**Hand-over after customer visit: crop-spraying drone**

The customer supplies complete spraying drones to a large farm-machinery maker, which reopens the price every year. They expect 30,000 aircraft a year. It is a middle-priced product: cost matters in every part, but a machine that stops in the season loses them the contract. They also want few different spare parts.

What they need:

- A battery-electric multirotor that carries 40 L (40 kg) of spray liquid.
- At most 50 kg ready to fly, with battery, without liquid.
- With a full tank it hovers for 5 minutes and lands with a fifth of its charge left.
- If one rotor stops, it must still come down under control, even when full.
- Ready to fly, it stands within a landing pad 3.5 m square, rotors included.
- One person packs it down for a pickup by hand, without tools. It must refuse to start if it isn't fully set up again.
- It sprays at least 10 L a minute in total. The pilot changes the drop size in flight, since herbicide and fungicide want different drops.
- The pilot sees how much liquid is left.
- The battery is changed in the field by hand, without tools. Their chargers serve packs of 52.2 V nominal, so that voltage is fixed.
- It follows the crop by itself, sees obstacles ahead and behind, also at dusk, and sends the pilot a picture.

Surroundings: crop chemicals, dust, rain, 0 to 40 °C, and a rinse with a hose every evening. It lands on rough field edges, sometimes hard. Tank and filters are cleaned daily by farm hands.

Processes, materials and suppliers are open. They will judge us on price, on weight, and on how quickly a worn part is changed.

---

**1. What it has to lift**

The brief allows 50 + 40 = 90 kg at take-off. My sum of the parts comes to about 55 kg, plus 2.3 kg of wire, so I size everything at 97 kg and report the excess below.

- Hover: 97 × 9.81 / 4 = 238 N at each corner.
- Pull-up at 1.2 g: 285 N, about 0.7 m from the arm's hinge: 200 N·m.
- Hard landing at 3 g: 97 × 9.81 × 3 / 4 = 710 N a leg.

**2. Eight rotors on four arms**

Four single rotors are simplest, but one stopped rotor means a crash. Eight arms survive that, but need eight hinges and locks. I put two counter-rotating rotors on each of four arms.

The pad sets their size. With 1,372 mm rotors the aircraft spreads 3.17 m by 2.83 m, and front and rear discs pass with about 70 mm between them.

Power per corner is 238^1.5 / √(2 × 1.2 × 1.48) = 1.95 kW ideal. At 60% overall efficiency, four corners take 13 kW, or 250 A at 52.2 V.

**3. Motors without gears**

Each motor then takes 1.6 kW. At an estimated 1,500 rpm the shaft needs 1.4 kW / 157 rad/s = 9 N·m. A frameless outrunner with a 100 × 33 mm stator gives 10 N·m steadily and 19 at peak. If its partner stops, one rotor must carry the corner: about 2.8 kW at 2,100 rpm, or 13 N·m, within the peak. That heats the windings (13 / 10)² = 1.7 times as much as the steady rating; whether they last the whole way down must be worked out.

Two 6805 bearings stand 39 mm apart. Pitching at 1 rad/s makes a two-bladed rotor push back with about 21 N·m, so each bearing sees 21 / 0.039 = 540 N. The shaft is hollow. In the lower motors a fixed tube passes through it, and carries an atomizer's stalk or an aerial.

**4. Blades that fold**

The blades are solid glass-filled nylon, about 6 mm thick at most outside the eye, since thicker mouldings sink and cool slowly. At the motor's no-load 2,500 rpm a blade of 0.27 kg, centred 0.31 m out, pulls with 0.27 × 0.31 × 262² = 5.7 kN. A fresh charge of 58.8 V would allow 2,820 rpm and 7.3 kN, so the speed controllers cap the rotors at 2,400 rpm, or 5.3 kN. Two cast plates hold the pivot from both sides. A steel sleeve keeps the nylon off the M8 screw's thread, but ends at the plates, so the screw still carries the pull: 5,300 N / (2 × 33 mm²) = 80 MPa in shear, its bending still to be worked out.

An eye 17 mm across might reach about 95 MPa locally at 2,500 rpm and 121 at 2,820, and moist nylon bears about 110. I make it 22 mm, which raises the section across the hole from 208 to 238 mm². With the cap, that leaves about 95 × (2,400 / 2,500)² × 208 / 238 = 77 MPa.

**5. Arms that pass each other**

Arms folding in one plane would collide. Each tube leaves its hinge 13.5° off square, so the front arms fold back and up and the rear arms forward and down. Folded, the front rotor axes cross their tubes about 700 mm above the ground, the rear ones at 340. One hinge casting serves all four arms, turned over on one diagonal, and two arm roots serve right and left.

The tubes are carbon composite, 50 mm outside and 46 inside. Where a rear tube, the longer one, leaves its socket, 285 N × 630 mm / 3,480 mm³ = 52 MPa, so stiffness and weight decide, not strength. At the hinge, two 10 mm shoulder screws about 60 mm apart take 200 / 0.06 = 3.3 kN each, or 42 MPa in shear.

**6. A lock that can't be forgotten**

A hand nut is cheap, but nobody sees whether it is tight. I use an over-centre cam on two packs of disc springs, 600 N each, so wear doesn't take the preload away. Acting 96 mm from the fold axis, it resists 1,200 × 0.096 = 115 N·m before the faces part. The rear rotors' lean gives 285 × sin 8.5° × 0.73 = 31 N·m, and one rotor's peak torque adds 19.

A spring catch holds the shut handle. A plunger holds an unlocked arm 4 mm ajar, out of reach of a proximity switch, and the flight controller won't start without all four signals. Each handle needs a second switch, in series, that sees it shut, or an arm could fold in flight.

**7. Frame and legs**

A one-piece composite shell would be light, but slow to make at this volume. Two die-cast end frames carry hinges and legs; two 25.4 × 50.8 × 2 mm aluminium box beams join them, and leave the middle free for the tank. Each beam end has four M6 screws, and two spring pins that take the moment without play. Screwed plates shut both castings into boxes; the rear one also takes the rear legs' screws. The legs are two bent hoops of 28.6 mm tube with crossbars.

**8. Tank, pumps and drops**

The tank is blow-moulded and rests on three load cells, which show the liquid left. The liquid's centre lies about midway between the front cell and the side pair, so the front cell takes half: at 3 g about 44 × 3 / 2 = 66 kg, above its rated 50. Unless its maker allows that overload, a stronger cell must go in. The seats leave 2 mm of play, so that the tank may swell.

Fixed nozzles tie drop size to flow. Two spinning discs of 80 mm don't: their speed, up to 16,000 rpm, sets the drops. Two centrifugal pumps of 6 L a minute feed them. Magnets drive the impellers through a closed shell, so no shaft seal meets the chemicals. Strainers sit in the filler and behind the drain cap.

**9. Battery and cables**

Fourteen 30 Ah pouch cells in series give 52.2 V and weigh 14 × 0.745 = 10.4 kg. The pack slides down on rails, plugs itself in, and is held by two sprung latches.

The speed controllers sit at the arm ends, in the downwash. In the frame they would need six phase wires through each hinge; now four supply wires pass. Rubber grommets grip cables and hoses on both sides of the hinge, and the slack for folding lies in the tube.

**10. Making**

- A380 die castings, drilled, and machined at their seats where needed: end frames, hinges, roots, motor mounts, bases, bells, clamps, electronics cases, battery lid. The volume pays for the dies; the parts need draft and even walls.
- Injection mouldings: blades, pump and atomizer parts, stalks, clips, covers, battery case.
- Sawn aluminium sections: beams, crossbars, heat bridge. Bent tube: leg hoops.
- Stamped sheet: closing plates, springs, cell links.
- Turned: rotor shafts. Headed: lock pins. Metal injection moulded: cam seats. Die-cut: flat seals. Rubber-moulded: feet and grommets. Blow-moulded: tank.
- Bought: carbon tubes, stators and magnet rings, bearings, cells, connectors, load cells, valves, flow meter, radars, cameras, aerials.

**11. Assembly and service**

1. Join end frames and beams; fit hinges, load cells, battery guides, clips and power board.
2. Hang the arms and fit their locks.
3. Close the rear frame and bolt on the landing gear.
4. Fit motors, controllers, rotors and stalks.
5. Fit tail, nose electronics and covers.
6. Lower in the tank with its pumps, then the battery.

A blade comes off with one screw. The tank lifts out once its plug and hoses are off.

**12. Check against the brief**

| Target | Verdict |
|---|---|
| 40 L | To be tested by filling; I estimate 45 L brimful |
| 50 kg without liquid | **Missed**: about 57 kg with wire |
| 5 min hover, a fifth left | To be tested: 30 Ah × 0.8 / 250 A = 5.8 min |
| Lands with one rotor stopped | To be tested: 13 N·m needed, 19 for seconds |
| 3.5 m pad | Met: 3.17 × 2.83 m |
| Packs by hand, won't start unlocked | **Missed**: the switches see a shut arm, not a handle left half shut, and nothing sees folded blades, which the controller must swing out at low speed before take-off; packing to be tested, packed size with blades to be measured |
| 10 L a minute | To be tested: pumps sized for 2 × 6 |
| Drop size set in flight | By disc speed; range to be tested |
| Liquid left shown | By three load cells; accuracy, and the front cell after a hard landing, to be tested |
| Battery change by hand, 52.2 V | Voltage met; change **missed**, since both latches must be held open while the pack is lifted, which takes three hands. One lever must hold both open under one hand while the other lifts, and let them snap shut when released; then to be tested |
| Crop following, obstacles, picture | Nose and tail radars, cameras and lamps fitted; to be tested |
| Rinsing, chemicals, 0 to 40 °C, hard landings | To be tested |
| Few spares, daily cleaning | One motor mount and one controller case serve all arms; both strainers come out by hand; to be tested with farm hands |
| Price | Not costed |
| No stops in the season, quick repairs | Not shown: running life to be tested, change times to be measured |

Weak spots:

- The extra weight eats the motors' margin: 9 of 10 N·m in hover, at an estimated speed. If they overheat in a test at 40 °C, they need larger stators or less to lift. Supply current is held to 300 A except for seconds. The castings, except those of motors, blade clamps and battery lid, must be magnesium, a third lighter but dearer, coated, and bushed or sealed wherever steel or carbon touches them, or spray and rinsing eat them; what is then still above 50 kg has to come out of blades and battery.
- The 77 MPa in the blade's eye is an estimate that needs a spin test, with moist blades at 40 °C and enough starts and stops to show fatigue; if that leaves no margin, the eye must be widened further. The cap of 2,400 rpm leaves little to spare: 1.2 g on one rotor takes about 1,500 × √2.4 = 2,320 rpm, to be tested. It also takes 2,320 / 48 = 48 V before losses; whether a nearly empty pack gives that under load is to be calculated.
- There is no main fuse: the battery's own board trips on a short circuit. That saves weight, but rests on electronics. If they fail, a short circuit burns the pack, so it needs a main fuse; its rating is to be worked out.

**13. Half-shut handles, untested blade eyes, no fuse**

The model that follows has no handle switches, main fuse, common latch lever or magnesium castings. Switches and fuse must be in, and the blade eyes spin-tested, before anyone flies it; latches and weight hold up delivery.

design.py (build123d, millimetres) builds the pieces and their assembly, and ends with product, the parts list, where each made piece names the folder of its shop programs. Its other words: bodies: what moves as one, the first standing still; joins: how the copies of a body hold; joints: a tree, each at 0 in the pose drawn; flexible: thin and springy; stops: copies that meet at the end of a range; followers: pushed along until they touch; springs: their two ends; order: each copy with the way it comes from, and how far; show: about six seconds of the product at work; limbs: a latch, tab or flap that bends as part of its piece; carries: the load of its use; yearly: how many are made in a year; spec: the ratings, loads, sizes and flows of such a product; drives: what moves each axis; tools: tool points with their payload; balances: it walks, flies, swims or balances; harnesses: wires and cables with their ends, holds and runs, cut to length. Part 1 of 5:

FILE: design.py
"""Crop-spraying drone: four folding arms, eight coaxial rotors, 40 L tank, two atomizers. x right, y forward, z up."""
from functools import cache
from math import acos, atan, atan2, cos, degrees, hypot, pi, radians, sin, sqrt, tan

from build123d import *


# ---- Arms: where they hinge and how they stand
FOLD_FACE = {"front": (279, 328, 505), "rear": (228, -279, 574)}  # middle of the right hinge's mating face
ARM_HEADING = {"front": 30, "rear": -42}
FOLD_LEAN = {"front": 7.5, "rear": -10}  # the hinge axis leans outward
ARM_LENGTH = {"front": 684, "rear": 702}  # socket to rotor axis
ARM_ROLL = {"front": -5.5, "rear": 8.5}
ARM_CONE = 13.5  # the tube stands off square to the hinge, so that folded arms pass each other
MOTOR_LEAN = 3.5
FOLD = {"front": 121, "rear": 129}
ARM_D, ARM_BORE, GLUE_GAP = 50, 46, 0.1

# ---- Hinge and lock
HINGE_HALF, HINGE_DEPTH, HINGE_SIDE, HINGE_BACK = 42, 32, -37, 6
PIVOT_Y, PIVOT_D, EAR_R = 42, 10, 12
PIVOT_SHOULDER, PIVOT_HEAD_Z = 15, 7.6  # the plain shoulder passes ear and cheek; from the cheek's outer face
PIVOT_NUT_Z = PIVOT_HEAD_Z - PIVOT_SHOULDER  # the nut seats on the shoulder, and leaves the fold free
CHEEK, SPACER_T, CHEEK_T, CHEEK_FLAT, BUSH_D = 34, 1, 7.5, 27, 12
SOCKET_X, SOCKET_L, SOCKET_LIP, SOCKET_D, THROAT_D = 26, 72, 12, 58, 44
HINGE_BOLTS = [(y, z) for y in (-21, 20) for z in (-28, 28)]
LOCK_SENSOR, SENSOR_GAP, SENSOR_PITCH = (0, 29), 0.5, 0.5
EJECTOR = (-9, -28.5)  # its plunger holds an unlocked arm 4 ajar, out of the sensor's reach
WINDOW, WINDOW_Y, GROMMET_Y = (52, 40), 3, 6  # cable way
GROMMET_HOLES = {"power": (-6, -7), "signals": (-2, 13), "supply": (12, 0)}
GROMMET_BORES = {"front": (13.2, 6.4, 1.8), "rear": (13.2, 7, 10)}
LOCK_Y, LINK_X, LUG_X, LUG_T = -54, -16, 9, 7.5
CAM_R, CAM_THROW, CAM_PAST, HANDLE_SET, HANDLE_L, HANDLE_T = 13, 5, 18, 14, 114, 8  # shut, the cam lies CAM_PAST beyond centre
SPRING_PACK, PACK_FREE = (15, 5.2, 3.9), 5  # four disc springs, 600 N as fitted; two packs press the cam's seat
SEAT_X, SEAT_T, SEAT_LIP, SEAT_RISE = LUG_X + SPRING_PACK[2], 3.8, 0.7, 0.3
SEAT_SCREWS, SEAT_SHOULDER = [(LOCK_Y - 1, z) for z in (-16, 16)], SPRING_PACK[2] + SEAT_T + SEAT_RISE
CAM_X = SEAT_X + SEAT_T + CAM_R + CAM_THROW * cos(radians(CAM_PAST))
LOCK_PIN_D, LOCK_PIN_L, STUD_L, STUD_FINE, PRONG_H = 10, 22, 60, 0.75, 20.5
ROOT_BOLT_X = 52
CATCH_T, CATCH_W, CATCH_BEND, CATCH_Y, CATCH_EDGE, CATCH_WINDOW = 0.6, 11, 2.4, 8, 22.2, (5.6, 7)  # safety catch under the root's outer screw
CATCH_PATH = [(-5.5, CATCH_T / 2), (CATCH_Y, CATCH_T / 2), (CATCH_Y, 27), (CATCH_Y - 2, 33)]

# ---- Motor, from the face of its mount
MOUNT_HALF, MOUNT_BORE, MOUNT_FLAT, SKIRT = 42, 88, 48, 12
STATOR_D, STATOR_H, STATOR_BORE, STATOR_Z = 100, 33, 48, 15
BELL_D, YOKE_BORE, BELL_Z, BELL_TOP = 112, 107, 53, 59
SHAFT_D, SHAFT_BORE, SHAFT_HEAD, BEARING_D, BEARING_W = 25, 20.5, 29, 37, 7  # bearing 6805
BEARING_Z = (4, 43)
COVER_D, COVER_T, COVER_TOP = 140, 2.5, 66
CLAMP_Z, CLAMP_T, BLADE_T, WASHER_T = BELL_TOP, 12, 6, 3.5  # the solid root is no thicker than a moulding may be
BLADE_Z = CLAMP_Z + CLAMP_T + WASHER_T + BLADE_T / 2
CLAMP_TOP_Z, CLAMP_TOP_T = BLADE_Z + BLADE_T / 2 + WASHER_T, 5.5
ROTOR_R, BLADE_PIVOT, BLADE_ROOT, BLADE_BLEND = 686, 40, 21, 46
BLADE_EYE, BLADE_SLEEVE = (22, 12), (12, 8.1, BLADE_T + 2 * WASHER_T - 0.3)  # the eye stands into both washers; the sleeve takes its pull off the screw's thread
CLAMP_SCREWS = [(x, y) for x in (-10, 10) for y in (-17, 17)]
LEAD_R, LEAD_SLOT = 32, (11, 18)  # phase wires leave the base here
SUPPORT_D, SUPPORT_WALL, SUPPORT_START, SUPPORT_END, SUPPORT_SPIGOT = 19.05, 1.2, -14, 134, 18.8
# radius from the shaft, leading edge, trailing edge, thickness, pitch angle, slenderness (under 1: a fuller section, stiffer in torsion); solid, and free of flutter to 2600 rpm when the nylon is moist
BLADE_ROWS = [(56, 19, -19, 5.5, 0, 0.3), (101, 23, -30, 5.8, 9, 0.3), (146, 29, -46, 5.8, 16, 0.3), (191, 32, -53, 5.8, 18, 0.3), (236, 32, -53, 5.8, 17, 0.35), (281, 31, -50, 5.8, 15.5, 0.4),
              (326, 29, -47, 5.8, 14, 0.5), (371, 27, -44, 5.8, 12.5, 0.6), (416, 25, -41, 5.8, 11.5, 0.7), (461, 23, -38, 5.8, 10.5, 0.8), (506, 21, -35, 5.6, 9.5, 0.9),
              (551, 19, -32, 5.2, 8.5, 1), (596, 17, -30, 4.6, 7.5, 1), (641, 14, -28, 3.7, 7, 1), (ROTOR_R, 8, -26, 2.4, 7, 1)]
BLADE_HEADINGS = {"front right": ((-48, 132), (-53, 127)), "front left": ((-44, 137), (-52, 128)), "rear right": ((28, 217), (18, 171)), "rear left": ((21, 218), (-90, 112))}

# ---- Motor mount and speed controllers, along the arm from the rotor axis
ESC_X, ESC_L, ESC_H, ESC_Y, GASKET_T = -134, 140, 64, 30, 1
ESC_DEPTH, ESC_BOARD_Z, BOARD_T, ESC_FIN = 20, 5, 1.6, 6
SQUEEZE = 0.15  # of the flat gaskets
ESC_SCREWS = [(x, y) for x in (-65, 65) for y in (-27, 27)]
ESC_BOARD, ESC_BOARD_SCREWS = (118, 52), [(-52, 19), (-52, -19), (55, 19)]
FET_X, FET_Y, FET_H, PAD_T, PAD_GAP = (-14, -1, 12), 7.5, 2.3, 1.5, 1.1
CUSHION, CUSHION_X = (5, 24, 6.4), 6  # backs the board behind its transistors
CAN_D, CAN_L, CAN_Y, CAN_ENDS = 12.5, 35, 21, ((-33, 1), (45, -1))  # four bus capacitors lie on the board's back: lead end and way
LENS_X, LENS_SCREW = -58, 17
TUBE_END, MOUNT_BOLT_X = -128, -160
NECK_GROMMET_X, NECK_GROMMET_D = -62, 43.4  # shuts the controllers' room toward the open barrel
NECK_GROMMET_HOLES = {"upper": (-6, 9), "lower": (6, -9), "signals": (9, 6), "hose": (-9, -6)}
NECK_GROMMET_BORES = {"front": (11.6, 11.6, 1.8), "rear": (11.6, 11.6, 4, 10)}
VALVE_X, VALVE_SCREW, VALVE_PORT = 48, 19, 8
GUARD_SCREWS, GUARD_SEAT, GUARD_R = [(-20, 21), (-20, -21)], 50, 68

# ---- Stalk and atomizer, from the lower motor's mounting face
STALK_TOP, STALK_KNEE, STALK_CRANK, HEAD_Z = 96, 180, 76, 245
ATOMIZER_Z, ATOMIZER_H, ATOMIZER_D, DISC_D, FEED_R = 307, 52, 46, 80, 33
STALK_SCREWS, STALK_SEAT, HEAD_SCREW_Z = [(-14, 141), (14, 141), (-STALK_CRANK - 14, HEAD_Z + 2)], 4, 263
SMALL_MOTOR_D, SMALL_MOTOR_L, SMALL_SHAFT, SMALL_MOTOR_SCREWS = 32, 32, 12, [(0, -12.5), (0, 12.5)]
SHAFT_FLAT = 1.5  # drives disc and magnet carrier
FITTING_THREAD, FITTING_L, FEED_TOP, OUTLET_END = (8, 7), 14, 16, 30  # M8 ports of atomizer and pump, for hose fittings with a union nut

# ---- Centre frame
BEAM_W, BEAM_H, BEAM_WALL, BEAM_L = 25.4, 50.8, 2, 480
BEAM_START, BEAM_SPLAY, BEAM_FALL = (186, -208, 562), 6.5, 8
FRAME_Z, FRAME_H, FRAME_WALL, HINGE_WALL, FRAME_DRAFT = {"front": 463, "rear": 526}, 84, 3, 6, 1.5
FRAME_PLAN = {"front": [(0, 271), (205, 271), (280, 274), (280, 360), (0, 360)], "rear": [(0, -238), (153, -238), (166, -212), (238, -214), (238, -346), (0, -346)]}
FRAME_POSTS = {"front": [(40, 280), (130, 280), (90, 351), (205, 351), (185, 280)], "rear": [(110, -247), (100, -337), (40, -247), (30, -337), (232, -222)]}
TAIL_PLATE_T, NOSE_PLATE_T = 3.04, 1.9
LEG_TOP_Z = {"front": FRAME_Z["front"], "rear": FRAME_Z["rear"] - TAIL_PLATE_T}
HORN_L, HORN_H, HORN_T, GUSSET_T = 76, 80, 8, 4
BEAM_BOLTS = [(s, z) for s in (10, 56, BEAM_L - 56, BEAM_L - 10) for z in (-17.5, 17.5)]
BEAM_PINS, BEAM_PIN = [(s, 0) for s in (24, 68, BEAM_L - 68, BEAM_L - 24)], (8, 5, 12)  # spring pins take the joint's moment without play
HORN_GUSSET = {"front": [(128, 272), (223, 233), (243, 262, 24), (272.5, 274.2), (205, 273)], "rear": [(170, -214), (175, -180), (236, -208, 6), (237, -222), (230, -216)]}  # lead the horns' push into the hinge walls
HORN_BACKING = {"front": [(185, 265), (240, 265), (240, 277), (230, 280), (205, 279), (185, 279)], "rear": [(160, -205), (245, -205), (245, -222), (171, -220), (158, -245.5), (110, -245.5), (110, -225)]}
CELL_S, SIDE_BOLT, CLIP_S, CLIP_SCREWS, CLIP_HALF = 122, 16, {"front": 88, "rear": 372}, [(-15, -17), (15, 17)], 23
CELL_REACH, CELL_POST, TANK_SEAT_T, FRONT_CELL_Z = 50, 36.3, 3, 505
BATTERY_W, BATTERY_D, BATTERY_Y, BATTERY_Z, BATTERY_RIM, BATTERY_TOP = 286, 110, -180, 360, 614, 646
BATTERY_LEDGE, RAIL_Y, LID_SCREW_X, GRIP_X, PLUG_Y = 590, 36, 149, 100, -276
RAIL_X, RAIL_W, LEDGE_X, BARB_X, BARB_Y, CASE_DRAFT = 150, 4.6, 159, 163.4, 4.4, 0.5
LID_Z, LID_WALL, LID_SEAL_T = 616, 2, 3  # the foam seal is squeezed by a third
PLUG, PLUG_TOP, PLUG_FLANGE, PLUG_SEAL = (64, 24), 615, 605.4, (76, 36, 2)
POUCH, POUCH_Z, BMS_Z, TAB_Y = (19.4, 94, 216), 366, 590, 33.5
TAB, CELL_LINK = (0.4, 15), (30, 21, 1.21)  # the tabs stand through board and copper links, and are soldered from above
BRIDGE_X, BRIDGE_L, BRIDGE_W, BRIDGE_PAD_T, BRIDGE_SCREWS = -66, 100, 36, 0.5, [(-39, 0), (42, 0)]  # leads the switches' heat to the lid
POUCH_X = [(k - 6.5) * 19.6 for k in range(14)]
CELL_LINKS = [((a + b) / 2, TAB_Y * (-1) ** k) for k, (a, b) in enumerate(zip(POUCH_X, POUCH_X[1:]))]

# ---- Boards
POWER_BOARD, POWER_T, POWER_Y, POWER_Z, POWER_SCREWS = (196, 72), 2.6, -292, 596, [(-92, -30), (92, -30), (-44, 30), (44, 30), (0, -30)]
NOSE_FLANGE_Y, MAIN_BOARD, MAIN_Z, MAIN_GAP = 392, (220, 104), 472, 8
MAIN_SCREWS = [(x, y) for x in (-104, 104) for y in (-46, 0, 46)]
MODULE_X, MODULE_SIZE, MODULE_BOARD = (-62, 0, 62), (56, 76, 17), (44, 54)
MODULE_SEAL_T, MODULE_SQUEEZE, MODULE_VENT = 2, 0.4, (3.5, -29)  # barometer and sealed air breathe through a membrane
MODULE_SCREWS, MODULE_BOARD_SCREWS, MODULE_GAP = [(x, y) for x in (-23, 23) for y in (-33, 33)], [(-17, 22), (17, -22)], 7
LINK_MODULE, LINK_Y, LINK_PAD = (33, 27, 4), -2, (24, 20, PAD_T)
COVER_POST = 55

# ---- Landing gear
LEG_D, LEG_WALL, LEG_BEND, LEG_SPLAY, LEG_RAKE = 28.575, 1.6, 52, 6.5, 17
FOOT_X, FOOT_Y, SKID_Z = 223, 294, 22
SKID = [(-345, 0), (-248, 0), (-138, 98), (135, 98), (248, 0), (345, 0)]
KNEE = {"front": (398, 115), "rear": (-398, 104)}
CROSSBAR_D, CROSSBAR_UP, CROSSBAR_GAP, TEE_BOLT, BRANCH_BOLT = 19.05, 178, 20, 22, 38
LEG_BOLTS, LEG_SLEEVE, LEG_FLANGE, LEG_BOSS, LEG_NUT_D = [(0, -26), (0, 26)], 64, 7, 10, 8.7

# ---- Tank and covers: each facet is its outward direction and a point on it; the left side mirrors the right
TANK_SEAM, TANK_WALL, TANK_FLOOR, TANK_SHOULDER, TANK_REAR, CHANNEL_DEPTH = 35, 3, 228, 582, -58, 10
TANK_TOP = [((0, 0.22, 1), (0, TANK_SEAM, 720)), ((0, -0.02, 1), (0, TANK_SEAM, 720)), ((1, 0.05, 0), (205, TANK_SEAM, 0)), ((1, -0.14, 0), (205, TANK_SEAM, 0)),
            ((1, 0.3, 1.2), (205, TANK_SEAM, 684)), ((1, -0.16, 1.2), (205, TANK_SEAM, 684)), ((0, 1, 0), (0, 268, 0)), ((1, 0.9, 0), (197, 205, 0)),
            ((0, 1, 1), (0, 268, 632)), ((0, -1, 0), (0, -120, 0)), ((0, -1, 1), (0, -120, 694)), ((1, -1, 0), (186, -96, 0)),
            ((0, 0.02, -1), (0, TANK_SEAM, TANK_SHOULDER)), ((0, -0.02, -1), (0, TANK_SEAM, TANK_SHOULDER))]
TANK_BELLY = [((1, 0.04, -0.16), (181, TANK_SEAM, 560)), ((1, -0.28, -0.16), (181, TANK_SEAM, 560)), ((0, 1, 0), (0, 260, 0)), ((0, 1, -0.6), (0, 260, 350)),
              ((1, 1, -0.16), (138, 250, 560)), ((0, 0.42, -1), (0, TANK_SEAM, TANK_FLOOR)), ((0, -0.02, -1), (0, TANK_SEAM, TANK_FLOOR)), ((0, -1, 0), (0, TANK_REAR, 0)), ((0, 0, 1), (0, 0, 625))]
TANK_SHIELD = [((1, 0.04, -0.16), (188, TANK_SEAM, 560)), ((1, -0.28, -0.16), (188, TANK_SEAM, 560)), ((0.6, 1, -0.7), (150, 70, 320)), ((0.6, -1, -0.25), (150, 0, 320)), ((0.6, 0, -1), (150, 0, 320)),
               ((0, -1, 0), (0, -40, 0)), ((0, 1, 0), (0, 190, 0)), ((0, 0, -1), (0, 0, 300)), ((0, 0, 1), (0, 0, 618))]
TANK_PANEL = [((1, 0.04, -0.16), (194, TANK_SEAM, 560)), ((1, -0.28, -0.16), (194, TANK_SEAM, 560)), ((0.6, 1, -0.7), (165, 56, 362)), ((0.6, -1, -0.25), (165, 18, 362)), ((0.6, 0, -1), (165, 0, 362)),
              ((0.6, 0, 1), (186, 0, 474)), ((0, -1, 0), (0, -30, 0)), ((0, 1, 0), (0, 170, 0)), ((0, 0, -1), (0, 0, 340)), ((0, 0, 1), (0, 0, 500))]
TANK_RECESS, TANK_RECESS_X = [((0, 1, 0), (0, TANK_REAR + 6, 0)), ((1, 1, 0), (12, TANK_REAR + 6, 0)), ((0, 1, 1), (0, TANK_REAR + 6, 434)), ((0, 1, -1), (0, TANK_REAR + 6, 338)), ((0, -1, 0), (0, TANK_REAR - 20, 0))], 86
TANK_SADDLE = [((0, 0, -1), (0, 0, 702)), ((0.4, 0, -1), (26, 0, 702))]
TANK_CHANNEL = [((0, 1, 0), (0, TANK_REAR + CHANNEL_DEPTH, 0)), ((1, 1, 0), (48, TANK_REAR + CHANNEL_DEPTH, 0)),
                ((0, 1, 1), (0, TANK_REAR + CHANNEL_DEPTH, 545)), ((0, 1, -1), (0, TANK_REAR + CHANNEL_DEPTH, 262))]
NECK_AT, NECK_LEAN, NECK_D, NECK_H, CAP_D = (-136, TANK_SEAM, 722), 7, 105, 26, 126
NECK_LEAD, NECK_THREAD_Z, CAP_LUG_Z, CAP_TURN = 12, 14.65, 13, 60  # two-start twist-off thread
PUMP_Y, PUMP_DROP, PUMP_RING = -20, 35, 98
PUMP_SCREWS = [(x, y) for x in (-24, 24) for y in (-24, 24)]
METER_Z, METER_SCREW, HUB_AT = 372, 32, (-92, 505)
SHELL_WALL, TAIL_SEAM, TAIL_DECK, TAIL_FLOOR, TAIL_END = 2.5, 560, 636, 517, -368
TAIL = [((0, 0, 1), (0, 0, TAIL_DECK)), ((0, 0, -1), (0, 0, TAIL_FLOOR)), ((0, -1, 0.7), (0, TAIL_END, 600)), ((0, -1, -1), (0, TAIL_END, 536)), ((1, -0.42, 0.9), (186, -340, 612)), ((1, -0.42, -1), (186, -340, 532))]
TAIL_SCOOP = [((0, 0.7, -1), (0, TAIL_END, 602)), ((0.8, 0.7, -1), (58, TAIL_END, 602))]
TAIL_SIDES = [((0, -1), (0, TAIL_END)), ((1, -0.42), (186, -340)), ((1, -1.3), (160, TAIL_END)), ((0, 1), (0, -190))]
NOSE_SEAM, NOSE_DECK, NOSE_FLOOR, NOSE_JOINT, TAPE_T = 480, 566, 396, 430, 0.4
NOSE = [((0, 0, 1), (0, 0, NOSE_DECK)), ((0, 0, -1), (0, 0, NOSE_FLOOR)), ((1, 0.12, 1), (158, 380, 538)), ((1, 0.12, -0.7), (158, 380, 440))]
NOSE_SIDES = [((1, 0.12), (160, 380)), ((0, -1), (0, 240))]
NOSE_FRONT = [((0, 1, 0.25), (0, 498, 500)), ((0, 1, -0.3), (0, 498, 500)), ((0.6, 1, 0.2), (75, 498, 500)), ((0.6, 1, -0.2), (75, 498, 500)),
              ((0, 0.45, 1), (0, 422, NOSE_DECK)), ((0, 0.3, -1), (0, 424, NOSE_FLOOR))]
NOSE_WINGS = [((0, 0, 1), (0, 0, NOSE_DECK)), ((1, -0.11, 0.1), (250, 260, 530)), ((0.7, 1, 0.3), (250, 300, 550)), ((0, 1, 0.3), (0, 372, 550)), ((0, -1, 0.04), (0, 190, 530)), ((0, 0, -1), (0, 0, 440))]
RADAR_Y, RADAR_D, RADAR_H = 358, 110, 124
AERIAL_X, AERIAL_Y = 159, -279


# ==== Features
def outline(points, radius=0):
    """A closed sketch through (x, y) or (x, y, corner radius)."""
    area = sum(a[0] * b[1] - a[1] * b[0] for a, b in zip(points, [*points[1:], points[0]]))
    with BuildSketch(mode=Mode.PRIVATE) as sketch:
        Polygon(*[tuple(p[:2]) for p in points][::1 if area > 0 else -1], align=None)
        for p in points:
            if r := p[2] if len(p) > 2 else radius:
                fillet(sketch.vertices().sort_by_distance((p[0], p[1], 0))[0], r)
    return sketch.sketch.face()


def oblong(x0, x1, y0, y1, radius=0):
    return outline([(x0, y0), (x1, y0), (x1, y1), (x0, y1)], radius)


def slab(width, height, radius=0, x=0, y=0):
    return oblong(x - width / 2, x + width / 2, y - height / 2, y + height / 2, radius)


def ring_of(radius, count, start=0):
    return [(radius * cos(radians(start + 360 * k / count)), radius * sin(radians(start + 360 * k / count))) for k in range(count)]


def pad(sketch, z0, z1, draft=0, on=Location(), mode=Mode.ADD):
    """Extrudes the sketch from z0 to z1, narrowing by the draft on the way. on: one place or several."""
    down = z1 < z0
    with BuildPart(mode=Mode.PRIVATE) as feature:
        face = sketch.mirror(Plane.XZ) if down else sketch
        extrude(face if face.normal_at().Z > 0 else -face, abs(z1 - z0), taper=draft)
    add([place * Pos(0, 0, z0) * Rot(180 * down, 0, 0) * feature.part for place in (on if isinstance(on, list) else [on])], mode=mode)


def pocket(sketch, z0, z1, draft=0, on=Location()):
    pad(sketch, z0, z1, draft, on, Mode.SUBTRACT)


def turn(profile, on=Location(), mode=Mode.ADD):
    """Revolves (radius, z) or (radius, z, corner radius) about z."""
    with BuildPart(mode=Mode.PRIVATE) as feature:
        revolve(Plane.XZ * outline(profile), Axis.Z)
    add([place * feature.part for place in (on if isinstance(on, list) else [on])], mode=mode)


def boss(d, z0, z1, at=((0, 0),), draft=0, on=Location(), mode=Mode.ADD):
    """Round bosses, d across at z0 and narrowing toward z1."""
    turn([(0, z0), (d / 2, z0), (d / 2 - abs(z1 - z0) * tan(radians(draft)), z1), (0, z1)], [place * Pos(x, y) for place in (on if isinstance(on, list) else [on]) for x, y in at], mode)


def bore(d, z0, z1, at=((0, 0),), draft=0, on=Location()):
    boss(d, z0, z1, at, draft, on, Mode.SUBTRACT)


def drill(*groups):
    """Machined holes. A group is (mouths, diameter, depth, kind); each mouth's z points out of the metal."""
    for places, d, depth, kind in groups:
        if kind == "tap":
            core, end = (d - PITCH[d]) / 2, depth + 2 * PITCH[d]
            turn([(0, 1), (d / 2, 1), (d / 2, -depth), (core, -depth), (core, -end), (0, -end - 0.6 * core)], list(places), Mode.SUBTRACT)
        else:
            bore(d, 1, -depth, on=list(places))


def mouths(points, z, on=Location(), down=False):
    return [on * Pos(x, y, z) * Rot(180 * down, 0, 0) for x, y in points]


def both(points):
    return [(side * x, y) for x, y in points for side in (1, -1)]


def mirrored(half):
    """A whole outline from its right half."""
    right = [p for p in half if p[0]]
    return right + [(-p[0], *p[1:]) for p in reversed(right)]


def faceted(facets, radius, wall=0):
    """A body bounded by facets, all its edges blended; with a wall, the room inside it."""
    core = Solid.make_box(2400, 2400, 2400, Plane((-1200, -1200, -1200)))
    for (nx, ny, nz), (x, y, z) in facets:
        for side in (1, -1) if nx else (1,):
            way = Vector(side * nx, ny, nz).normalized()
            core = core.split(Plane(Vector(side * x, y, z) - way * radius, z_dir=way), Keep.BOTTOM)
    with BuildPart(mode=Mode.PRIVATE) as body:
        add(core)
        offset(amount=radius - wall, kind=Kind.ARC)
    return body.part


def drafted(sides, seam, slope=0.04):
    """Upright facets that lean in above and below the seam."""
    return [((*way, lean * hypot(*way)), (*point, seam)) for way, point in sides for lean in (slope, -slope)]


ALONG_X = Plane.YZ.location  # sketch (y, z), extruded along x
ALONG_Y = Plane.XZ.location  # sketch (x, z), extruded along -y
FLIP = Rot(180, 0, 0)
PITCH = {3: 0.5, 4: 0.7, 5: 0.8, 6: 1, 8: 1.25, 24: 1.5, 30: 1.5}
STOCK = 0.5  # left on a casting's machined faces

# ==== Places
ARMS = {"front right": ("front", 1), "front left": ("front", -1), "rear right": ("rear", 1), "rear left": ("rear", -1)}
FRONT_ARMS, REAR_ARMS = list(ARMS)[:2], list(ARMS)[2:]
INVERTED = ("front right", "rear left")  # their hinges lie the other way up
SIDES = (1, -1)


def at(place, x=0, y=0, z=0):
    return [round(v, 3) for v in (place * Pos(x, y, z)).position]


def way(place, x=0, y=0, z=1):
    return [round(v, 6) for v in ((place * Pos(x, y, z)).position - place.position).normalized()]


def fold_face(arm):
    end, side = ARMS[arm]
    x, y, z = FOLD_FACE[end]
    return Pos(side * x, y, z) * Rot(0, 0, 90 + side * (ARM_HEADING[end] - 90)) * Rot(0, FOLD_LEAN[end], 0)


def hinge(arm):
    """x out of the mating face, z along the pivots, which lie toward +y."""
    return fold_face(arm) * Rot(180 * (arm in INVERTED), 0, 0)


def socket(side):
    """The tube's socket, seen from the hinge."""
    return Pos(SOCKET_X, 0, 0) * Rot(0, side * ARM_CONE, 0)


def root(arm):
    return hinge(arm) * socket(ARMS[arm][1])


def tip(arm):
    """Where the rotor axis crosses the tube; x outward along the tube."""
    end, side = ARMS[arm]
    return fold_face(arm) * socket(1 if end == "rear" else -1) * Pos(ARM_LENGTH[end], 0, 0) * Rot(side * ARM_ROLL[end], 0, 0)


BARREL = Rot(0, -MOTOR_LEAN, 0)
MOTOR_SEATS = [BARREL * Rot(180 * lower, 0, 0) * Pos(0, 0, MOUNT_HALF) for lower in (0, 1)]


def motor(arm, lower):
    return tip(arm) * MOTOR_SEATS[lower]


def blade_angles(arm, lower):
    """The clamp's angle on the motor, and how far each blade is swung from it."""
    seen = [way(motor(arm, lower).inverse(), cos(radians(h)), sin(radians(h)), 0) for h in BLADE_HEADINGS[arm][lower]]
    first, second = (degrees(atan2(v[1], v[0])) for v in seen)
    lag = round(((second - first) % 360 - 180) / 2)
    return round(first) + lag, (-lag, lag)


def rotor(arm, lower):
    return motor(arm, lower) * Rot(0, 0, blade_angles(arm, lower)[0])


def pivot(arm, lower, k):
    return rotor(arm, lower) * Rot(0, 0, 180 * k) * Pos(BLADE_PIVOT, 0, BLADE_Z)


def blade(arm, lower, k):
    return pivot(arm, lower, k) * Rot(0, 0, blade_angles(arm, lower)[1][k]) * Rot(180 * lower, 0, 0)


def sense(arm, lower):
    """1: anticlockwise from above."""
    return (1 if arm in INVERTED else -1) * (-1 if lower else 1)


def beam(side):
    """The side beam's rear end; y runs along it."""
    x, y, z = BEAM_START
    return Pos(side * x, y, z) * Rot(0, 0, -side * BEAM_SPLAY) * Rot(-BEAM_FALL, 0, 0)


def hoop(side):
    """The plane of a leg hoop: x forward, y up the legs, z to the right."""
    return Pos(side * FOOT_X, 0, SKID_Z) * Rot(0, -side * LEG_SPLAY, 0) * ALONG_X


def on_leg(end, up):
    along, knee = KNEE[end]
    return along - (1 if end == "front" else -1) * (up - knee) * tan(radians(LEG_RAKE)), up


def leg_top(end, short=0):
    return on_leg(end, (LEG_TOP_Z[end] - SKID_Z) / cos(radians(LEG_SPLAY)) - short * cos(radians(LEG_RAKE)))


LEG_SHORT = 12
HOOP_PATH = [leg_top("rear", LEG_SHORT), KNEE["rear"], *SKID, KNEE["front"], leg_top("front", LEG_SHORT)]
LEG_TILT = degrees(acos(cos(radians(LEG_RAKE)) * cos(radians(LEG_SPLAY))))
TEE_ANGLE = degrees(acos(cos(radians(LEG_RAKE)) * sin(radians(LEG_SPLAY))))
NECK = Pos(*NECK_AT) * Rot(0, -NECK_LEAN, 0)
SUMP = Pos(0, PUMP_Y, TANK_FLOOR + 0.02 * (TANK_SEAM - PUMP_Y)) * Rot(-degrees(atan(0.02)), 0, 0)  # under the outlet
MANIFOLD = SUMP * Pos(0, 0, -PUMP_DROP)
TANK_BACK = Pos(0, TANK_REAR, 0) * ALONG_Y
BRACKET_SCREWS = [(-8, 42), (8, 42)]
TANK_NUTS = [*mouths([(side * PUMP_RING + x, y) for side in SIDES for x, y in BRACKET_SCREWS], 0, SUMP, True),
             *mouths(both([(METER_SCREW, METER_Z)]), -CHANNEL_DEPTH, TANK_BACK), *mouths([(HUB_AT[0], HUB_AT[1] - 22), (HUB_AT[0], HUB_AT[1] + 22)], 0, TANK_BACK)]
METER, HUB = TANK_BACK * Pos(0, METER_Z, 1 - CHANNEL_DEPTH), TANK_BACK * Pos(*HUB_AT, 1)
LEVEL_SENSOR = TANK_BACK * Pos(-78, 300)
FRONT_CELL = Pos(0, FRAME_PLAN["front"][0][1], FRAME_Z["front"] + FRAME_H) * Rot(FRAME_DRAFT, 0, 0) * Pos(0, 0, FRONT_CELL_Z - FRAME_Z["front"] - FRAME_H) * Rot(0, 0, -90)
POWER = Pos(0, POWER_Y, POWER_Z)
MAIN = Plane((0, NOSE_FLANGE_Y + MAIN_GAP, MAIN_Z), x_dir=(-1, 0, 0), z_dir=(0, 1, 0)).location
BATTERY = Pos(0, BATTERY_Y, 0)
ESC_SEATS = [Rot(side * 90, 0, 0) * Pos(ESC_X, 0, ESC_Y) for side in SIDES]
ATOMIZER = Pos(-STALK_CRANK, 0, ATOMIZER_Z) * FLIP


def leg_up(end, side):
    return Vector(way(hoop(side), sin(radians(LEG_RAKE)) * (-1 if end == "front" else 1), cos(radians(LEG_RAKE)), 0))


def leg_socket(end, side):
    up = leg_up(end, side)
    return Plane(at(hoop(side), *leg_top(end)), x_dir=(-up.X, -up.Y, 0), z_dir=(0, 0, 1)).location


def tee(end, side):
    up, inward = leg_up(end, side), Vector(-side, 0, 0)
    return Plane(at(hoop(side), *on_leg(end, CROSSBAR_UP)), x_dir=inward - up * inward.dot(up), z_dir=up).location


def inside_beam(side, station):
    """Upright on the beam's inner face, x inward."""
    return Pos(*at(beam(side), -side * BEAM_W / 2, station)) * Rot(0, 0, 90 + side * (90 - BEAM_SPLAY))


def side_cell(side):
    """Its button lies square under the tank's shoulder."""
    return inside_beam(side, CELL_S) * Rot(side * degrees(atan(0.02)), 0, 0)


def folded(arm):
    end, side = ARMS[arm]
    return hinge(arm) * Pos(0, PIVOT_Y, 0) * Rot(0, 0, FOLD[end]) * Pos(0, -PIVOT_Y, 0) * socket(side)


def clip(arm):
    """On the beam's outer face: x outward, y up, z along the folded arm."""
    end, side = ARMS[arm]
    out = Vector(way(beam(side), side, 0, 0))
    up = out.cross(Vector(way(folded(arm), 1, 0, 0)))
    return Plane(at(beam(side), side * BEAM_W / 2, CLIP_S[end]), x_dir=out, z_dir=out.cross(up if up.Z > 0 else -up)).location


def grommets(arm):
    """In the frame's wall and near the tube's far end: x toward the pivots, y upward."""
    seats = hinge(arm) * Pos(-HINGE_DEPTH - HINGE_WALL / 2, GROMMET_Y, 0), root(arm) * Pos(ARM_LENGTH[ARMS[arm][0]] - 230, 0, 0)
    return [seat * Rot(0, 180 * (arm in INVERTED), 0) * ALONG_X for seat in seats]


def pump(side):
    """z outward along the pump's shaft, y toward its outlet."""
    return MANIFOLD * Rot(0, 90 * side, 0) * Rot(0, 0, 180)


# ==== Outer bodies
@cache
def tank_body(wall=0):
    roof = (tuple(way(FRONT_CELL)), tuple(at(FRONT_CELL, CELL_REACH, 0, CELL_POST + TANK_SEAT_T)))
    with BuildPart(mode=Mode.PRIVATE) as body:
        add(faceted(TANK_BELLY, 14, wall))
        add(faceted(TANK_CHANNEL, 6, -wall), mode=Mode.SUBTRACT)
        add([Pos(side * TANK_RECESS_X, 0, 0) * faceted(TANK_RECESS, 4, -wall) for side in SIDES], mode=Mode.SUBTRACT)
        add(faceted([roof, ((1, -0.15, 0), (24, 200, 0)), ((0, -1, 0), (0, 200, 0))], 6, -wall), mode=Mode.SUBTRACT)  # way for the front load cell
        fillet(body.edges(Select.NEW), 6 - wall)
        for facets, radius in ((TANK_SHIELD, 12), (TANK_PANEL, 8), (TANK_TOP, 14)):
            add(faceted(facets, radius, wall))
            fillet(body.edges(Select.NEW), 3 + wall)
        add(faceted(TANK_SADDLE, 10, -wall), mode=Mode.SUBTRACT)
        boss(NECK_D - 2 * wall, -70, NECK_H + wall, on=NECK * Rot(0, 0, 20))
        fillet(body.edges(Select.NEW), 3 + wall)
    return body.part


def neck_thread():
    r = NECK_D / 2
    with BuildPart(mode=Mode.PRIVATE) as rib:
        with BuildLine() as path:
            Helix(NECK_LEAD, NECK_LEAD / 2, r)
        sweep(Plane.XZ * outline([(r - 1, -1.95), (r + 2, -0.9), (r + 2, 0.9), (r - 1, 1.95)]), path.wire(), is_frenet=True)
        pad(outline(mirrored([(32, 36), (26, 60)])), -9, 9, mode=Mode.INTERSECT)
    add([NECK * Rot(0, 0, start) * Pos(0, 0, NECK_THREAD_Z - NECK_LEAD / 4) * rib.part for start in (0, 180)])


@cache
def tail_body(wall=0):
    with BuildPart(mode=Mode.PRIVATE) as body:
        add(faceted(TAIL + drafted(TAIL_SIDES, TAIL_SEAM), 8, wall))
        add(faceted(TAIL_SCOOP, 4, -wall), mode=Mode.SUBTRACT)
    return body.part


@cache
def nose_body(wall=0, wings=False):
    with BuildPart(mode=Mode.PRIVATE) as body:
        add(faceted(NOSE + NOSE_FRONT + drafted(NOSE_SIDES, NOSE_SEAM), 12, wall))
        if wings:
            add(faceted(NOSE_WINGS, 6, wall))
    return body.part


def blade_section(row, hand):
    """Points round a cambered aerofoil, from the trailing edge over the back to the trailing edge."""
    r, lead, trail, thick, pitch, slender = row
    chord, points = lead - trail, []
    for k in range(17):
        u = (1 - k / 8) ** 2
        half = thick / 2 * max(0, 2.969 * sqrt(u) - 1.26 * u - 3.516 * u**2 + 2.843 * u**3 - 1.036 * u**4) ** slender + 0.5 * u
        y, z = lead - u * chord, min(pitch, 10) * 0.012 * chord * (u * (1 - u) - 0.2) + (half if k < 8 else -half)
        points.append(Vector(r - BLADE_PIVOT, hand * (y * cos(radians(pitch)) - z * sin(radians(pitch))), y * sin(radians(pitch)) + z * cos(radians(pitch))))
    return points


@cache
def blade_body(hand):
    rims = [blade_section(row, hand) for row in BLADE_ROWS]
    return Solid.make_loft([Wire([*(Edge.make_spline(half, parameters=list(range(9))) for half in (p[:9], p[8:])), Edge.make_line(p[-1], p[0])]) for p in rims])


# ==== Landing gear
HOOP_HOLES = [([Pos(x, 0, side * LEG_D / 2) * Rot(90 - 90 * side, 0, 0) for x in (-FOOT_Y, FOOT_Y) for side in SIDES], 4.5, 4, "plain"),
              ([Pos(*on_leg(end, CROSSBAR_UP)) * Rot(0, 0, rake) * Pos(0, TEE_BOLT, 0) * Rot(0, 90 * side, 0) * Pos(0, 0, LEG_D / 2) for end, rake in (("front", LEG_RAKE), ("rear", -LEG_RAKE)) for side in SIDES], 5.3, 4, "plain")]


def make_leg_hoop():
    with BuildPart() as part:
        with BuildLine() as path:
            FilletPolyline(*HOOP_PATH, radius=LEG_BEND)
        with BuildSketch(Plane(path.wire() @ 0, z_dir=path.wire() % 0)):
            Circle(LEG_D / 2)
            Circle(LEG_D / 2 - LEG_WALL, mode=Mode.SUBTRACT)
        sweep(path=path.wire())
        drill(*HOOP_HOLES)
    return part.part


CROSSBAR_HALF = tee("rear", 1).position.X - CROSSBAR_GAP
CROSSBAR_HOLES = [([Pos(end * (CROSSBAR_HALF + CROSSBAR_GAP - BRANCH_BOLT), 0, 0) * Rot(90 * side, 0, 0) * Pos(0, 0, CROSSBAR_D / 2) for end in SIDES for side in SIDES], 4.5, 4, "plain")]


def make_crossbar():
    with BuildPart() as part:
        boss(CROSSBAR_D, -CROSSBAR_HALF, CROSSBAR_HALF, on=ALONG_X)
        bore(CROSSBAR_D - 2 * SUPPORT_WALL, -CROSSBAR_HALF, CROSSBAR_HALF, on=ALONG_X)
        drill(*CROSSBAR_HOLES)
    return part.part


BRANCH = Rot(0, TEE_ANGLE, 0)
TEE_SEATS = [(Pos(0, 0, TEE_BOLT) * ALONG_Y, 19), (BRANCH * Pos(0, 0, BRANCH_BOLT) * ALONG_Y, 14)]


def make_tee_half(side):
    with BuildPart() as part:
        turn([(0, -35), (17, -33.5), (18, -30), (18, 30), (17, 33.5), (0, 35)], Rot(0, 0, 90 * side))
        turn([(0, 0), (12.8, 0), (12.8, 49.5), (0, 51)], BRANCH * Rot(0, 0, 90 * side))
        split(bisect_by=Plane.XZ, keep=Keep.TOP if side > 0 else Keep.BOTTOM)
        pad(outline([(16, -28), (42, -5), (42, 14), (16, 30)]), 0, 2 * side, 2, ALONG_Y)  # web
        for seat, reach in TEE_SEATS:
            boss(11, 0, side * reach, draft=1, on=seat)
            bore(4.4, side * reach, 0, draft=0.5, on=seat)
        bore(LEG_D + 0.05, -36, 36, on=Rot(0, 0, 90 * side))
        turn([(0, 5), (8.8, 5), (8.8, CROSSBAR_GAP - 1.1), (CROSSBAR_D / 2 + 0.03, CROSSBAR_GAP - 1), (CROSSBAR_D / 2 + 0.03, 52), (0, 52)], BRANCH * Rot(0, 0, 90 * side), Mode.SUBTRACT)
    return part.part


def make_foot():
    with BuildPart() as part:
        boss(2 * SKID_Z, -22, 22, on=ALONG_X)
        pad(outline([(-22, -SKID_Z - 1), (22, -SKID_Z - 1), (22, -4), (7, 9, 4), (-7, 9, 4), (-22, -4)]), -19, 19, on=ALONG_Y, mode=Mode.INTERSECT)
        bore(LEG_D, -23, 23, on=ALONG_X)
        pocket(slab(50, LEG_D), 0, 12)
        bore(4.4, -20, 20, on=ALONG_Y)
    return part.part


SLEEVE = Rot(0, 180 - LEG_TILT, 0)  # z down the leg
PINCH = SLEEVE * Pos(22, 0, LEG_SLEEVE - 9) * ALONG_Y
SLEEVE_SLIT = (oblong(8, 34, -2.7, 2.7), LEG_SLEEVE, LEG_SLEEVE - 19, 2, SLEEVE)
LEG_SOCKET_HOLES = [(mouths(LEG_BOLTS, 0), 6.6, LEG_FLANGE + 0.5, "plain"), (mouths([(0, 0)], 9, PINCH), 5.5, 8, "plain"), (mouths([(0, 0)], -9, PINCH, True), 5, 9, "tap")]


def make_leg_socket(blank=False):
    with BuildPart(mode=Mode.PRIVATE) as flange:
        pad(outline([(-42, 0), (0, -40), (42, 0), (0, 40)], 12), 0, -8)
        pocket(outline([(-45, -6.2), (0, -LEG_FLANGE), (45, -6.2), (45, -9), (-45, -9)]), -50, 50, on=ALONG_X)
    with BuildPart() as part:
        boss(LEG_D + 7.5, -4, LEG_SLEEVE, on=SLEEVE)
        pocket(slab(90, 90), 0, 20)
        add(flange.part)
        for side in SIDES:
            pad(outline([(-35, -5), (35, -5), (33, -46), (0, -50)]), 0, 2 * side, 2, ALONG_Y)  # gussets
            pad(slab(19, 16, 4, -2), 0, 9 * side, 2, PINCH)
        bore(LEG_D - 4, -8, LEG_SHORT + 1, draft=1.5, on=SLEEVE)
        bore(LEG_D - 0.5 if blank else LEG_D + 0.025, LEG_SLEEVE, LEG_SHORT + STOCK * blank, draft=1.2 * blank, on=SLEEVE)
        pocket(*SLEEVE_SLIT)
        if not blank:
            drill(*LEG_SOCKET_HOLES)
    return part.part


# ==== Centre frame
def in_beam(places, side, walls=SIDES):
    """Hole mouths on a beam's walls; wall 1 is its right one."""
    spots = [(beam(side).inverse() * place).position for place in places]
    return [Pos(wall * BEAM_W / 2, p.Y, p.Z) * Rot(0, 90 * wall, 0) for p in spots for wall in walls]


def beam_bolts(side, end=None, pattern=BEAM_BOLTS):
    return [beam(side) * Pos(side * BEAM_W / 2, s, z) * Rot(0, 90 * side, 0) for s, z in pattern if end in (None, "front" if s > BEAM_L / 2 else "rear")]


def on_horns(end, pattern):
    return [m * Pos(0, 0, -BEAM_W) for side in SIDES for m in beam_bolts(side, end, pattern)]


def pair_on(place, x=0):
    return [place * Pos(x, 0, z) * Rot(0, 90, 0) for z in (-SIDE_BOLT, SIDE_BOLT)]


def clip_screws(arm, x=3.75):
    return mouths(CLIP_SCREWS, x, clip(arm) * ALONG_X)


SLEEVE_L = BEAM_W - BEAM_WALL + 0.2  # a sleeve passes the beam's outer wall, and its screw clamps the inner wall through it
BEAM_SLEEVE, CELL_SLEEVE = (10, 6.4, SLEEVE_L), (8, 5.3, SLEEVE_L)


def beam_holes(side):
    clips, cell = [m for arm in ARMS if ARMS[arm][1] == side for m in clip_screws(arm)], side_cell(side)
    outer = [(beam_bolts(side), BEAM_SLEEVE[0] + 0.1), (pair_on(cell), CELL_SLEEVE[0] + 0.1), (clips, 6)]
    inner = [(beam_bolts(side), 6.4), (pair_on(cell), 5.3), (beam_bolts(side, None, BEAM_PINS), BEAM_PIN[0]), ([cell], 9)]
    return [(in_beam(places, side, [wall]), d, 4, "plain") for wall, holes in ((side, outer), (-side, inner)) for places, d in holes]


def make_side_beam(side):
    with BuildPart() as part:
        pad(slab(BEAM_W, BEAM_H, 3), 0, -BEAM_L, on=ALONG_Y)
        pocket(slab(BEAM_W - 2 * BEAM_WALL, BEAM_H - 2 * BEAM_WALL, 3 - BEAM_WALL), 0, -BEAM_L, on=ALONG_Y)
        drill(*beam_holes(side))
    return part.part


def frame_levels(end):
    """The open rim, the closed deck, and the way from the first to the second."""
    return (FRAME_Z[end] + FRAME_H, FRAME_Z[end], -1) if end == "front" else (FRAME_Z[end], FRAME_Z[end] + FRAME_H, 1)


def hinge_backs(end):
    return [hinge(arm) * ALONG_X for arm in ARMS if ARMS[arm][0] == end]


NOSE_PORTS = both([(134, 505)])


def frame_holes(end):
    rim, deck, up = frame_levels(end)
    posts, backs = both(FRAME_POSTS[end]), hinge_backs(end)
    holes = [([m for back in backs for m in mouths(HINGE_BOLTS, -HINGE_DEPTH, back)], 6.6, HINGE_WALL + 0.5, "plain"),
             ([m for back in backs for m in mouths([LOCK_SENSOR], -HINGE_DEPTH, back)], 8, HINGE_WALL + 0.5, "plain"), ([back * Pos(GROMMET_Y, 0, -HINGE_DEPTH) for back in backs], ARM_BORE, HINGE_WALL + 0.5, "plain"),
             (on_horns(end, BEAM_BOLTS), 6, HORN_T + 2, "tap"), (on_horns(end, BEAM_PINS), BEAM_PIN[0], HORN_T + 1, "plain"), (mouths(posts, rim, down=up > 0), 4, 11, "tap"),
             ([beam(side) * (Pos(0, BEAM_L + 3, 0) * Rot(90, 0, 0) if up < 0 else Rot(-90, 0, 0)) for side in SIDES], 24, 15, "plain")]  # ways into the beams, wide enough for an XT90 plug
    if end == "rear":
        return holes + [(mouths(posts[:4], deck), 4, 10, "tap"), (mouths(POWER_SCREWS, POWER_T, POWER, True), 3, 8, "tap"),
                        ([guide(side) * Pos(side * x, y, guide_reach(x, y)) * FLIP for side in SIDES for x, y in GUIDE_SCREWS], 4, HORN_T + 2, "tap")]
    return holes + [(mouths(posts[4:6], deck, down=True), 4, 10, "tap"), ([m for side in SIDES for m in mouths(LEG_BOLTS, 0, leg_socket(end, side), True)], 6, LEG_BOSS + 2, "tap"),
                    (pair_on(FRONT_CELL), 5.5, 4, "plain"), ([FRONT_CELL * Rot(0, 90, 0)], 9, 4, "plain"), (mouths(NOSE_PORTS, -359, ALONG_Y, True), 22, 5, "plain")]


def make_end_frame(end, blank=False):
    rim, deck, up = frame_levels(end)
    plan, backs, floor = outline(mirrored(FRAME_PLAN[end]), 8), hinge_backs(end), deck - up * FRAME_WALL
    with BuildPart(mode=Mode.PRIVATE) as room:
        pad(Face(plan.outer_wire().offset_2d(-FRAME_WALL)), rim, floor, FRAME_DRAFT)
        pocket(slab(400, 200), -HINGE_DEPTH - HINGE_WALL, 150, on=backs)
        for x, y in both(FRAME_POSTS[end]):  # screw posts on the walls
            pocket(slab(8.5, 16.5, 4, x, y + (4 if y > plan.center().Y else -4)), floor, rim, 0.5)
        for side in SIDES:  # the wall is doubled behind each horn
            pocket(outline([(side * x, y) for x, y in HORN_BACKING[end]]), floor, rim, FRAME_DRAFT)
    with BuildPart() as part:
        pad(plan, rim, deck, FRAME_DRAFT)
        for side in SIDES:
            pad(outline([(side * x, *rest) for x, *rest in HORN_GUSSET[end]]), rim, rim + up * GUSSET_T, 2)
        pocket(slab(400, 200), -HINGE_DEPTH, 150, on=backs)
        for side in SIDES:  # horns for the beams
            face = inside_beam(side, HORN_L / 2 - 6 if end == "rear" else BEAM_L - HORN_L / 2 + 6)
            with BuildPart(mode=Mode.PRIVATE) as horn:
                pad(oblong(-4, HORN_T, -HORN_L / 2 - 6, HORN_L / 2 + 6), rim - face.position.Z, rim - face.position.Z + up * HORN_H, 1, face)
                pocket(oblong(-10, 0, -50, 50), -100, 100, on=face)
            add(horn.part)
        add(room.part, mode=Mode.SUBTRACT)
        for x in (-65, 65) if end == "front" else ():
            pad(slab(3.5, 82, 0, x, 315.5), floor, floor + 14, 2)
        if end == "front":
            boss(13, FRAME_WALL, LEG_BOSS, LEG_BOLTS, 3, [leg_socket(end, side) for side in SIDES])
        else:
            boss(9, floor - POWER_Z, POWER_T, POWER_SCREWS, 2, POWER)
            pocket(slab(PLUG[0] + 1.5, PLUG[1] + 1.5, 2.5, 0, PLUG_Y), deck, floor, 3)
            bore(12, deck, floor, both([(AERIAL_X - 6, AERIAL_Y + 4)]), 3)
        if not blank:
            drill(*frame_holes(end))
    return part.part


TAIL_PLATE = mirrored([(0, -238, 0), (153, -238, 6), (166, -212, 6), (239, -212, 6), (239, -227, 6), (131, -346, 6), (0, -346, 0)])
TAIL_RADAR_Y, HOSE_HOLE = -290, (192, -229)

TAIL_PLATE_HOLES = [*((x, y, 4.5) for x, y in both(FRAME_POSTS["rear"])), (0, TAIL_RADAR_Y, 14), *((x, y, 22) for x, y in both([HOSE_HOLE])),
                    *((*at(leg_socket("rear", side), x, y)[:2], LEG_NUT_D) for side in SIDES for x, y in LEG_BOLTS)]


def make_tail_plate():
    with BuildPart() as part:  # shuts the rear frame into a box
        pad(outline(TAIL_PLATE), 0, TAIL_PLATE_T)
        for x, y, d in TAIL_PLATE_HOLES:
            bore(d, 0, TAIL_PLATE_T, [(x, y)])
    return part.part


NOSE_PLATE_Z, NOSE_PLATE_R, FLANGE_HALF, FLANGE_END, FLANGE_WINDOW = FRAME_Z["front"] + FRAME_H, 3, 114, 416, (190, 86)
NOSE_PLATE = [(0, 271, 0), (238, 271, 5), (238, 340, 5), (226, 360, 5), (FLANGE_HALF, 360, 4)]
NOSE_SCREWS = both([(85, 292), (85, 374)])
NOSE_PLATE_HOLES = [*((x, y, 4.5) for x, y in both(FRAME_POSTS["front"])), *((x, y, 4.2) for x, y in NOSE_SCREWS), (0, 373, 14)]


def make_nose_plate():
    top, heel = NOSE_PLATE_Z + NOSE_PLATE_T, NOSE_FLANGE_Y - NOSE_PLATE_T
    with BuildPart() as part:  # shuts the front frame and carries the distribution board
        pad(outline(mirrored([*NOSE_PLATE, (FLANGE_HALF, 380, 0)])), NOSE_PLATE_Z, top)
        pad(outline([(380, NOSE_PLATE_Z), (380, top), (NOSE_FLANGE_Y, top, NOSE_PLATE_R + NOSE_PLATE_T), (NOSE_FLANGE_Y, FLANGE_END), (heel, FLANGE_END), (heel, NOSE_PLATE_Z, NOSE_PLATE_R)]), -FLANGE_HALF, FLANGE_HALF, on=ALONG_X)
        fillet(part.edges().filter_by(Axis.Y).group_by(Axis.Z)[0], 5)
        for x, y, d in NOSE_PLATE_HOLES:
            bore(d, NOSE_PLATE_Z, top, [(x, y)])
        pocket(slab(*FLANGE_WINDOW, 5), 0, -MAIN_GAP - 3, on=MAIN)
        bore(4.2, 0, -MAIN_GAP - 3, MAIN_SCREWS, on=MAIN)
    return part.part


CLIP_R, CLIP_WALL, CLIP_HOOK = ARM_D / 2 + 0.2, 5, 5.5  # the long jaw's hook stands in the tube's way, and holds the folded arm against its weight
CLIP_ENTRY = {"front": -3, "rear": 7}  # the mouth faces the way that the tube comes
CLIP_BAYS, CLIP_BACK, CLIP_ROOT, CLIP_FREE = {"front": 3, "rear": 2}, 3.5, 12, 9


def clip_centre(end):
    """Where the folded tube crosses the clip, and whether that is above (1) or below (-1) its foot."""
    arm = clip(end + " right").inverse() * folded(end + " right")
    start, along = arm.position, Vector(way(arm, 1, 0, 0))
    x, y = (round(v, 2) for v in tuple(start - along * (start.Z / along.Z))[:2])
    return x, y, 1 if y > 0 else -1


def make_arm_clip(end):
    x, y, up = clip_centre(end)
    strut = [(2, -17 * up), (x - 4, y - 28 * up), (x - 27, y + 8 * up), (2, 17 * up)]
    bay, hook = (x - 4) / CLIP_BAYS[end], ARM_D / 2 - CLIP_HOOK
    mouth = [(0, -ARM_D / 2 * up), (40, -30 * up), (40, (hook + 21.5) * up), (18.5, hook * up, 3), (0, hook * up)]
    with BuildSketch(mode=Mode.PRIVATE) as cells:  # cored between cross ribs
        add(Face(outline(strut).outer_wire().offset_2d(-2.6)))
        with Locations([(3 + k * bay, 0) for k in range(1, CLIP_BAYS[end])]):
            Rectangle(2, 300, mode=Mode.SUBTRACT)
        with Locations((x, y)):
            Circle(CLIP_R + CLIP_BACK, mode=Mode.SUBTRACT)
        fillet(cells.vertices(), 1)
    with BuildPart() as part:
        for side in SIDES:
            pad(outline(strut), 0, 10 * side, 1)
            pad(oblong(-2, 4, -20, 20), 0, CLIP_HALF * side, 1)
        pocket(oblong(-5, 0, -30, 30), -30, 30)
        fillet(part.edges().filter_by(Axis.Y).filter_by(lambda edge: edge.center().X < 4 and 9 < abs(edge.center().Z) < 11), 0.7)
        for side in SIDES:
            boss(2 * (CLIP_R + CLIP_WALL), 0, 10 * side, [(x, y)], 1)
            bore(2 * CLIP_R, 0, 10 * side, [(x, y)], -7)
            pocket(outline(mouth), 0, 10 * side, -1, Pos(x, y) * Rot(0, 0, CLIP_ENTRY[end]))
            for cell in cells.faces():
                pocket(cell, 10 * side, 1.3 * side, 1)
        fillet(part.edges().filter_by(Plane.XY).filter_by(lambda edge: 1 < abs(edge.center().Z) < 2), 0.7)
        bore(4.5, 0, 4, CLIP_SCREWS, on=ALONG_X)
    return part.part


GUIDE_PLAY, GUIDE_WALL, GUIDE_T, GUIDE_H, GUIDE_LIP, GUIDE_SEAT = 0.25, 3, 10, 160, 5, 3.8
GUIDE_HALF = RAIL_Y + RAIL_W / 2 + GUIDE_PLAY
GUIDE_SCREWS = [(-20, -29), (20, -14), (0, -56)]  # into the rear frame's horn
LATCH_T, LATCH_W, LATCH_BEND, LATCH_SCREWS, LATCH_WINDOW = 0.76, 22, 3.2, both([(5.5, -32)]), (15, 15)
LATCH_PATH = [(-38, LATCH_T / 2), (34, LATCH_T / 2), (58, 12)]  # the flared tip leads the battery's barbs in, and is pressed outward to free them
LATCH_EYE = BATTERY_RIM - BATTERY_LEDGE + 0.5 - LATCH_WINDOW[1] / 2
COUPLING_AT, COUPLING_T, COUPLING_SCREWS = (66, -138), 2.5, [(0, -13), (0, 13)]


def guide(side):
    """Under the battery's ledges: y up its rails, z outward."""
    return Pos(side * (RAIL_X + GUIDE_PLAY), BATTERY_Y, BATTERY_LEDGE) * Rot(0, 0, 90 - 90 * side) * Rot(0, CASE_DRAFT, 0) * ALONG_X


def horn_face(side):
    """The rear horn's inner face, seen from the guide; x points out of the metal."""
    face = inside_beam(side, 0)
    return guide(side).inverse() * face * Pos(HORN_T, 0, FRAME_Z["rear"] - face.position.Z) * Rot(0, -1, 0)


def guide_reach(x, y):
    near, far = ((horn_face(1).inverse() * Pos(x, y, z)).position.X for z in (0, 1))
    return near / (near - far)


def coupling(side):
    return guide(side) * Pos(side * COUPLING_AT[0], COUPLING_AT[1], GUIDE_T)


def make_battery_guide(side):
    edge, taper, (cx, cy) = GUIDE_HALF + 6, tan(radians(CASE_DRAFT)), COUPLING_AT
    plan = [(-edge, 0), (edge, 0), (edge, cy + 44), (cx + 11, cy + 20), (cx + 11, -GUIDE_H), (-edge, -GUIDE_H)]
    lip = [(GUIDE_HALF + 3, -1), (GUIDE_HALF + 5.5, -1), (GUIDE_HALF + 3, -17), (GUIDE_HALF + 1.8, 2 - GUIDE_H), (GUIDE_HALF - (GUIDE_H - 2) * taper, 2 - GUIDE_H), (GUIDE_HALF - 16 * taper, -16)]
    posts, lugs = [(side * x, y) for x, y in GUIDE_SCREWS], [(side * cx + x, cy + y) for x, y in COUPLING_SCREWS]
    with BuildPart() as part:
        pad(outline([(side * x, y) for x, y in plan], 3), 0, GUIDE_T, 1)
        for x0, x1 in ((GUIDE_WALL - edge, -31), (-28.5, 28.5), (31, edge - GUIDE_WALL)):
            for y0, y1 in ((-66, -GUIDE_WALL), (-111, -68.5), (GUIDE_WALL - GUIDE_H, -113.5)):
                pocket(oblong(x0, x1, y0, y1, 1.5), GUIDE_T, GUIDE_WALL, 1)
        pocket(outline([(side * x, y) for x, y in ((edge, cy + 40), (cx + 8, cy + 18), (cx + 8, GUIDE_WALL - GUIDE_H), (edge, GUIDE_WALL - GUIDE_H))], 1.5), GUIDE_T, GUIDE_WALL, 1)
        for k in SIDES:  # the lips close on both rails as the battery comes down
            pad(outline([(k * x, y) for x, y in lip]), 0, -GUIDE_LIP, 1)
        boss(6.4, GUIDE_WALL, GUIDE_T, LATCH_SCREWS + lugs, 1)
        boss(13.5, GUIDE_WALL, 25, posts, 1)
        pocket(oblong(-30, 0, -60, 60), -10, 90, on=horn_face(side))
        for post, screw in zip(posts, GUIDE_SCREWS):
            bore(8.8, 0, guide_reach(*screw) - GUIDE_SEAT, [post], 1)
        bore(4.5, 0, 25, posts)
        bore(2.5, GUIDE_T, 0, LATCH_SCREWS + lugs, 0.5)
        bore(13, GUIDE_WALL, 0, [(side * cx, cy)], 1)
    return part.part


def leaf(path, width, thick, radius):
    """A bent strip: the path lies in y and z."""
    with BuildPart(mode=Mode.PRIVATE) as strip:
        with BuildLine(Plane.YZ) as line:
            FilletPolyline(*path, radius=radius + thick / 2)
        with BuildSketch(Plane(line.wire() @ 0, x_dir=(1, 0, 0), z_dir=line.wire() % 0)):
            Rectangle(width, thick)
        sweep(path=line.wire())
    add(strip.part)


def make_latch_spring():
    with BuildPart() as part:
        leaf(LATCH_PATH, LATCH_W, LATCH_T, LATCH_BEND)
        bore(3, 0, LATCH_T, LATCH_SCREWS)
        pocket(slab(*LATCH_WINDOW, 0.5, 0, LATCH_EYE), 0, LATCH_T)  # its square upper edge lies over the barbs
    return part.part


# ==== Hinge and lock
HINGE_BASE_HOLES = [(mouths(HINGE_BOLTS, -HINGE_DEPTH, ALONG_X, True), 6.6, HINGE_BACK + 1, "plain"), (mouths([EJECTOR], -HINGE_DEPTH, ALONG_X, True), 8, HINGE_BACK + 3, "tap"),
                    (mouths([(0, PIVOT_Y)], HINGE_HALF - 0.5), BUSH_D, 2 * HINGE_HALF + 1, "ream"), (mouths([(LINK_X, LOCK_Y)], LOCK_PIN_L / 2), LOCK_PIN_D, LOCK_PIN_L + 2, "ream")]
SENSOR_HOLES = [(mouths([LOCK_SENSOR], -HINGE_DEPTH, ALONG_X, True), 5, HINGE_BACK + 2, "tap")]
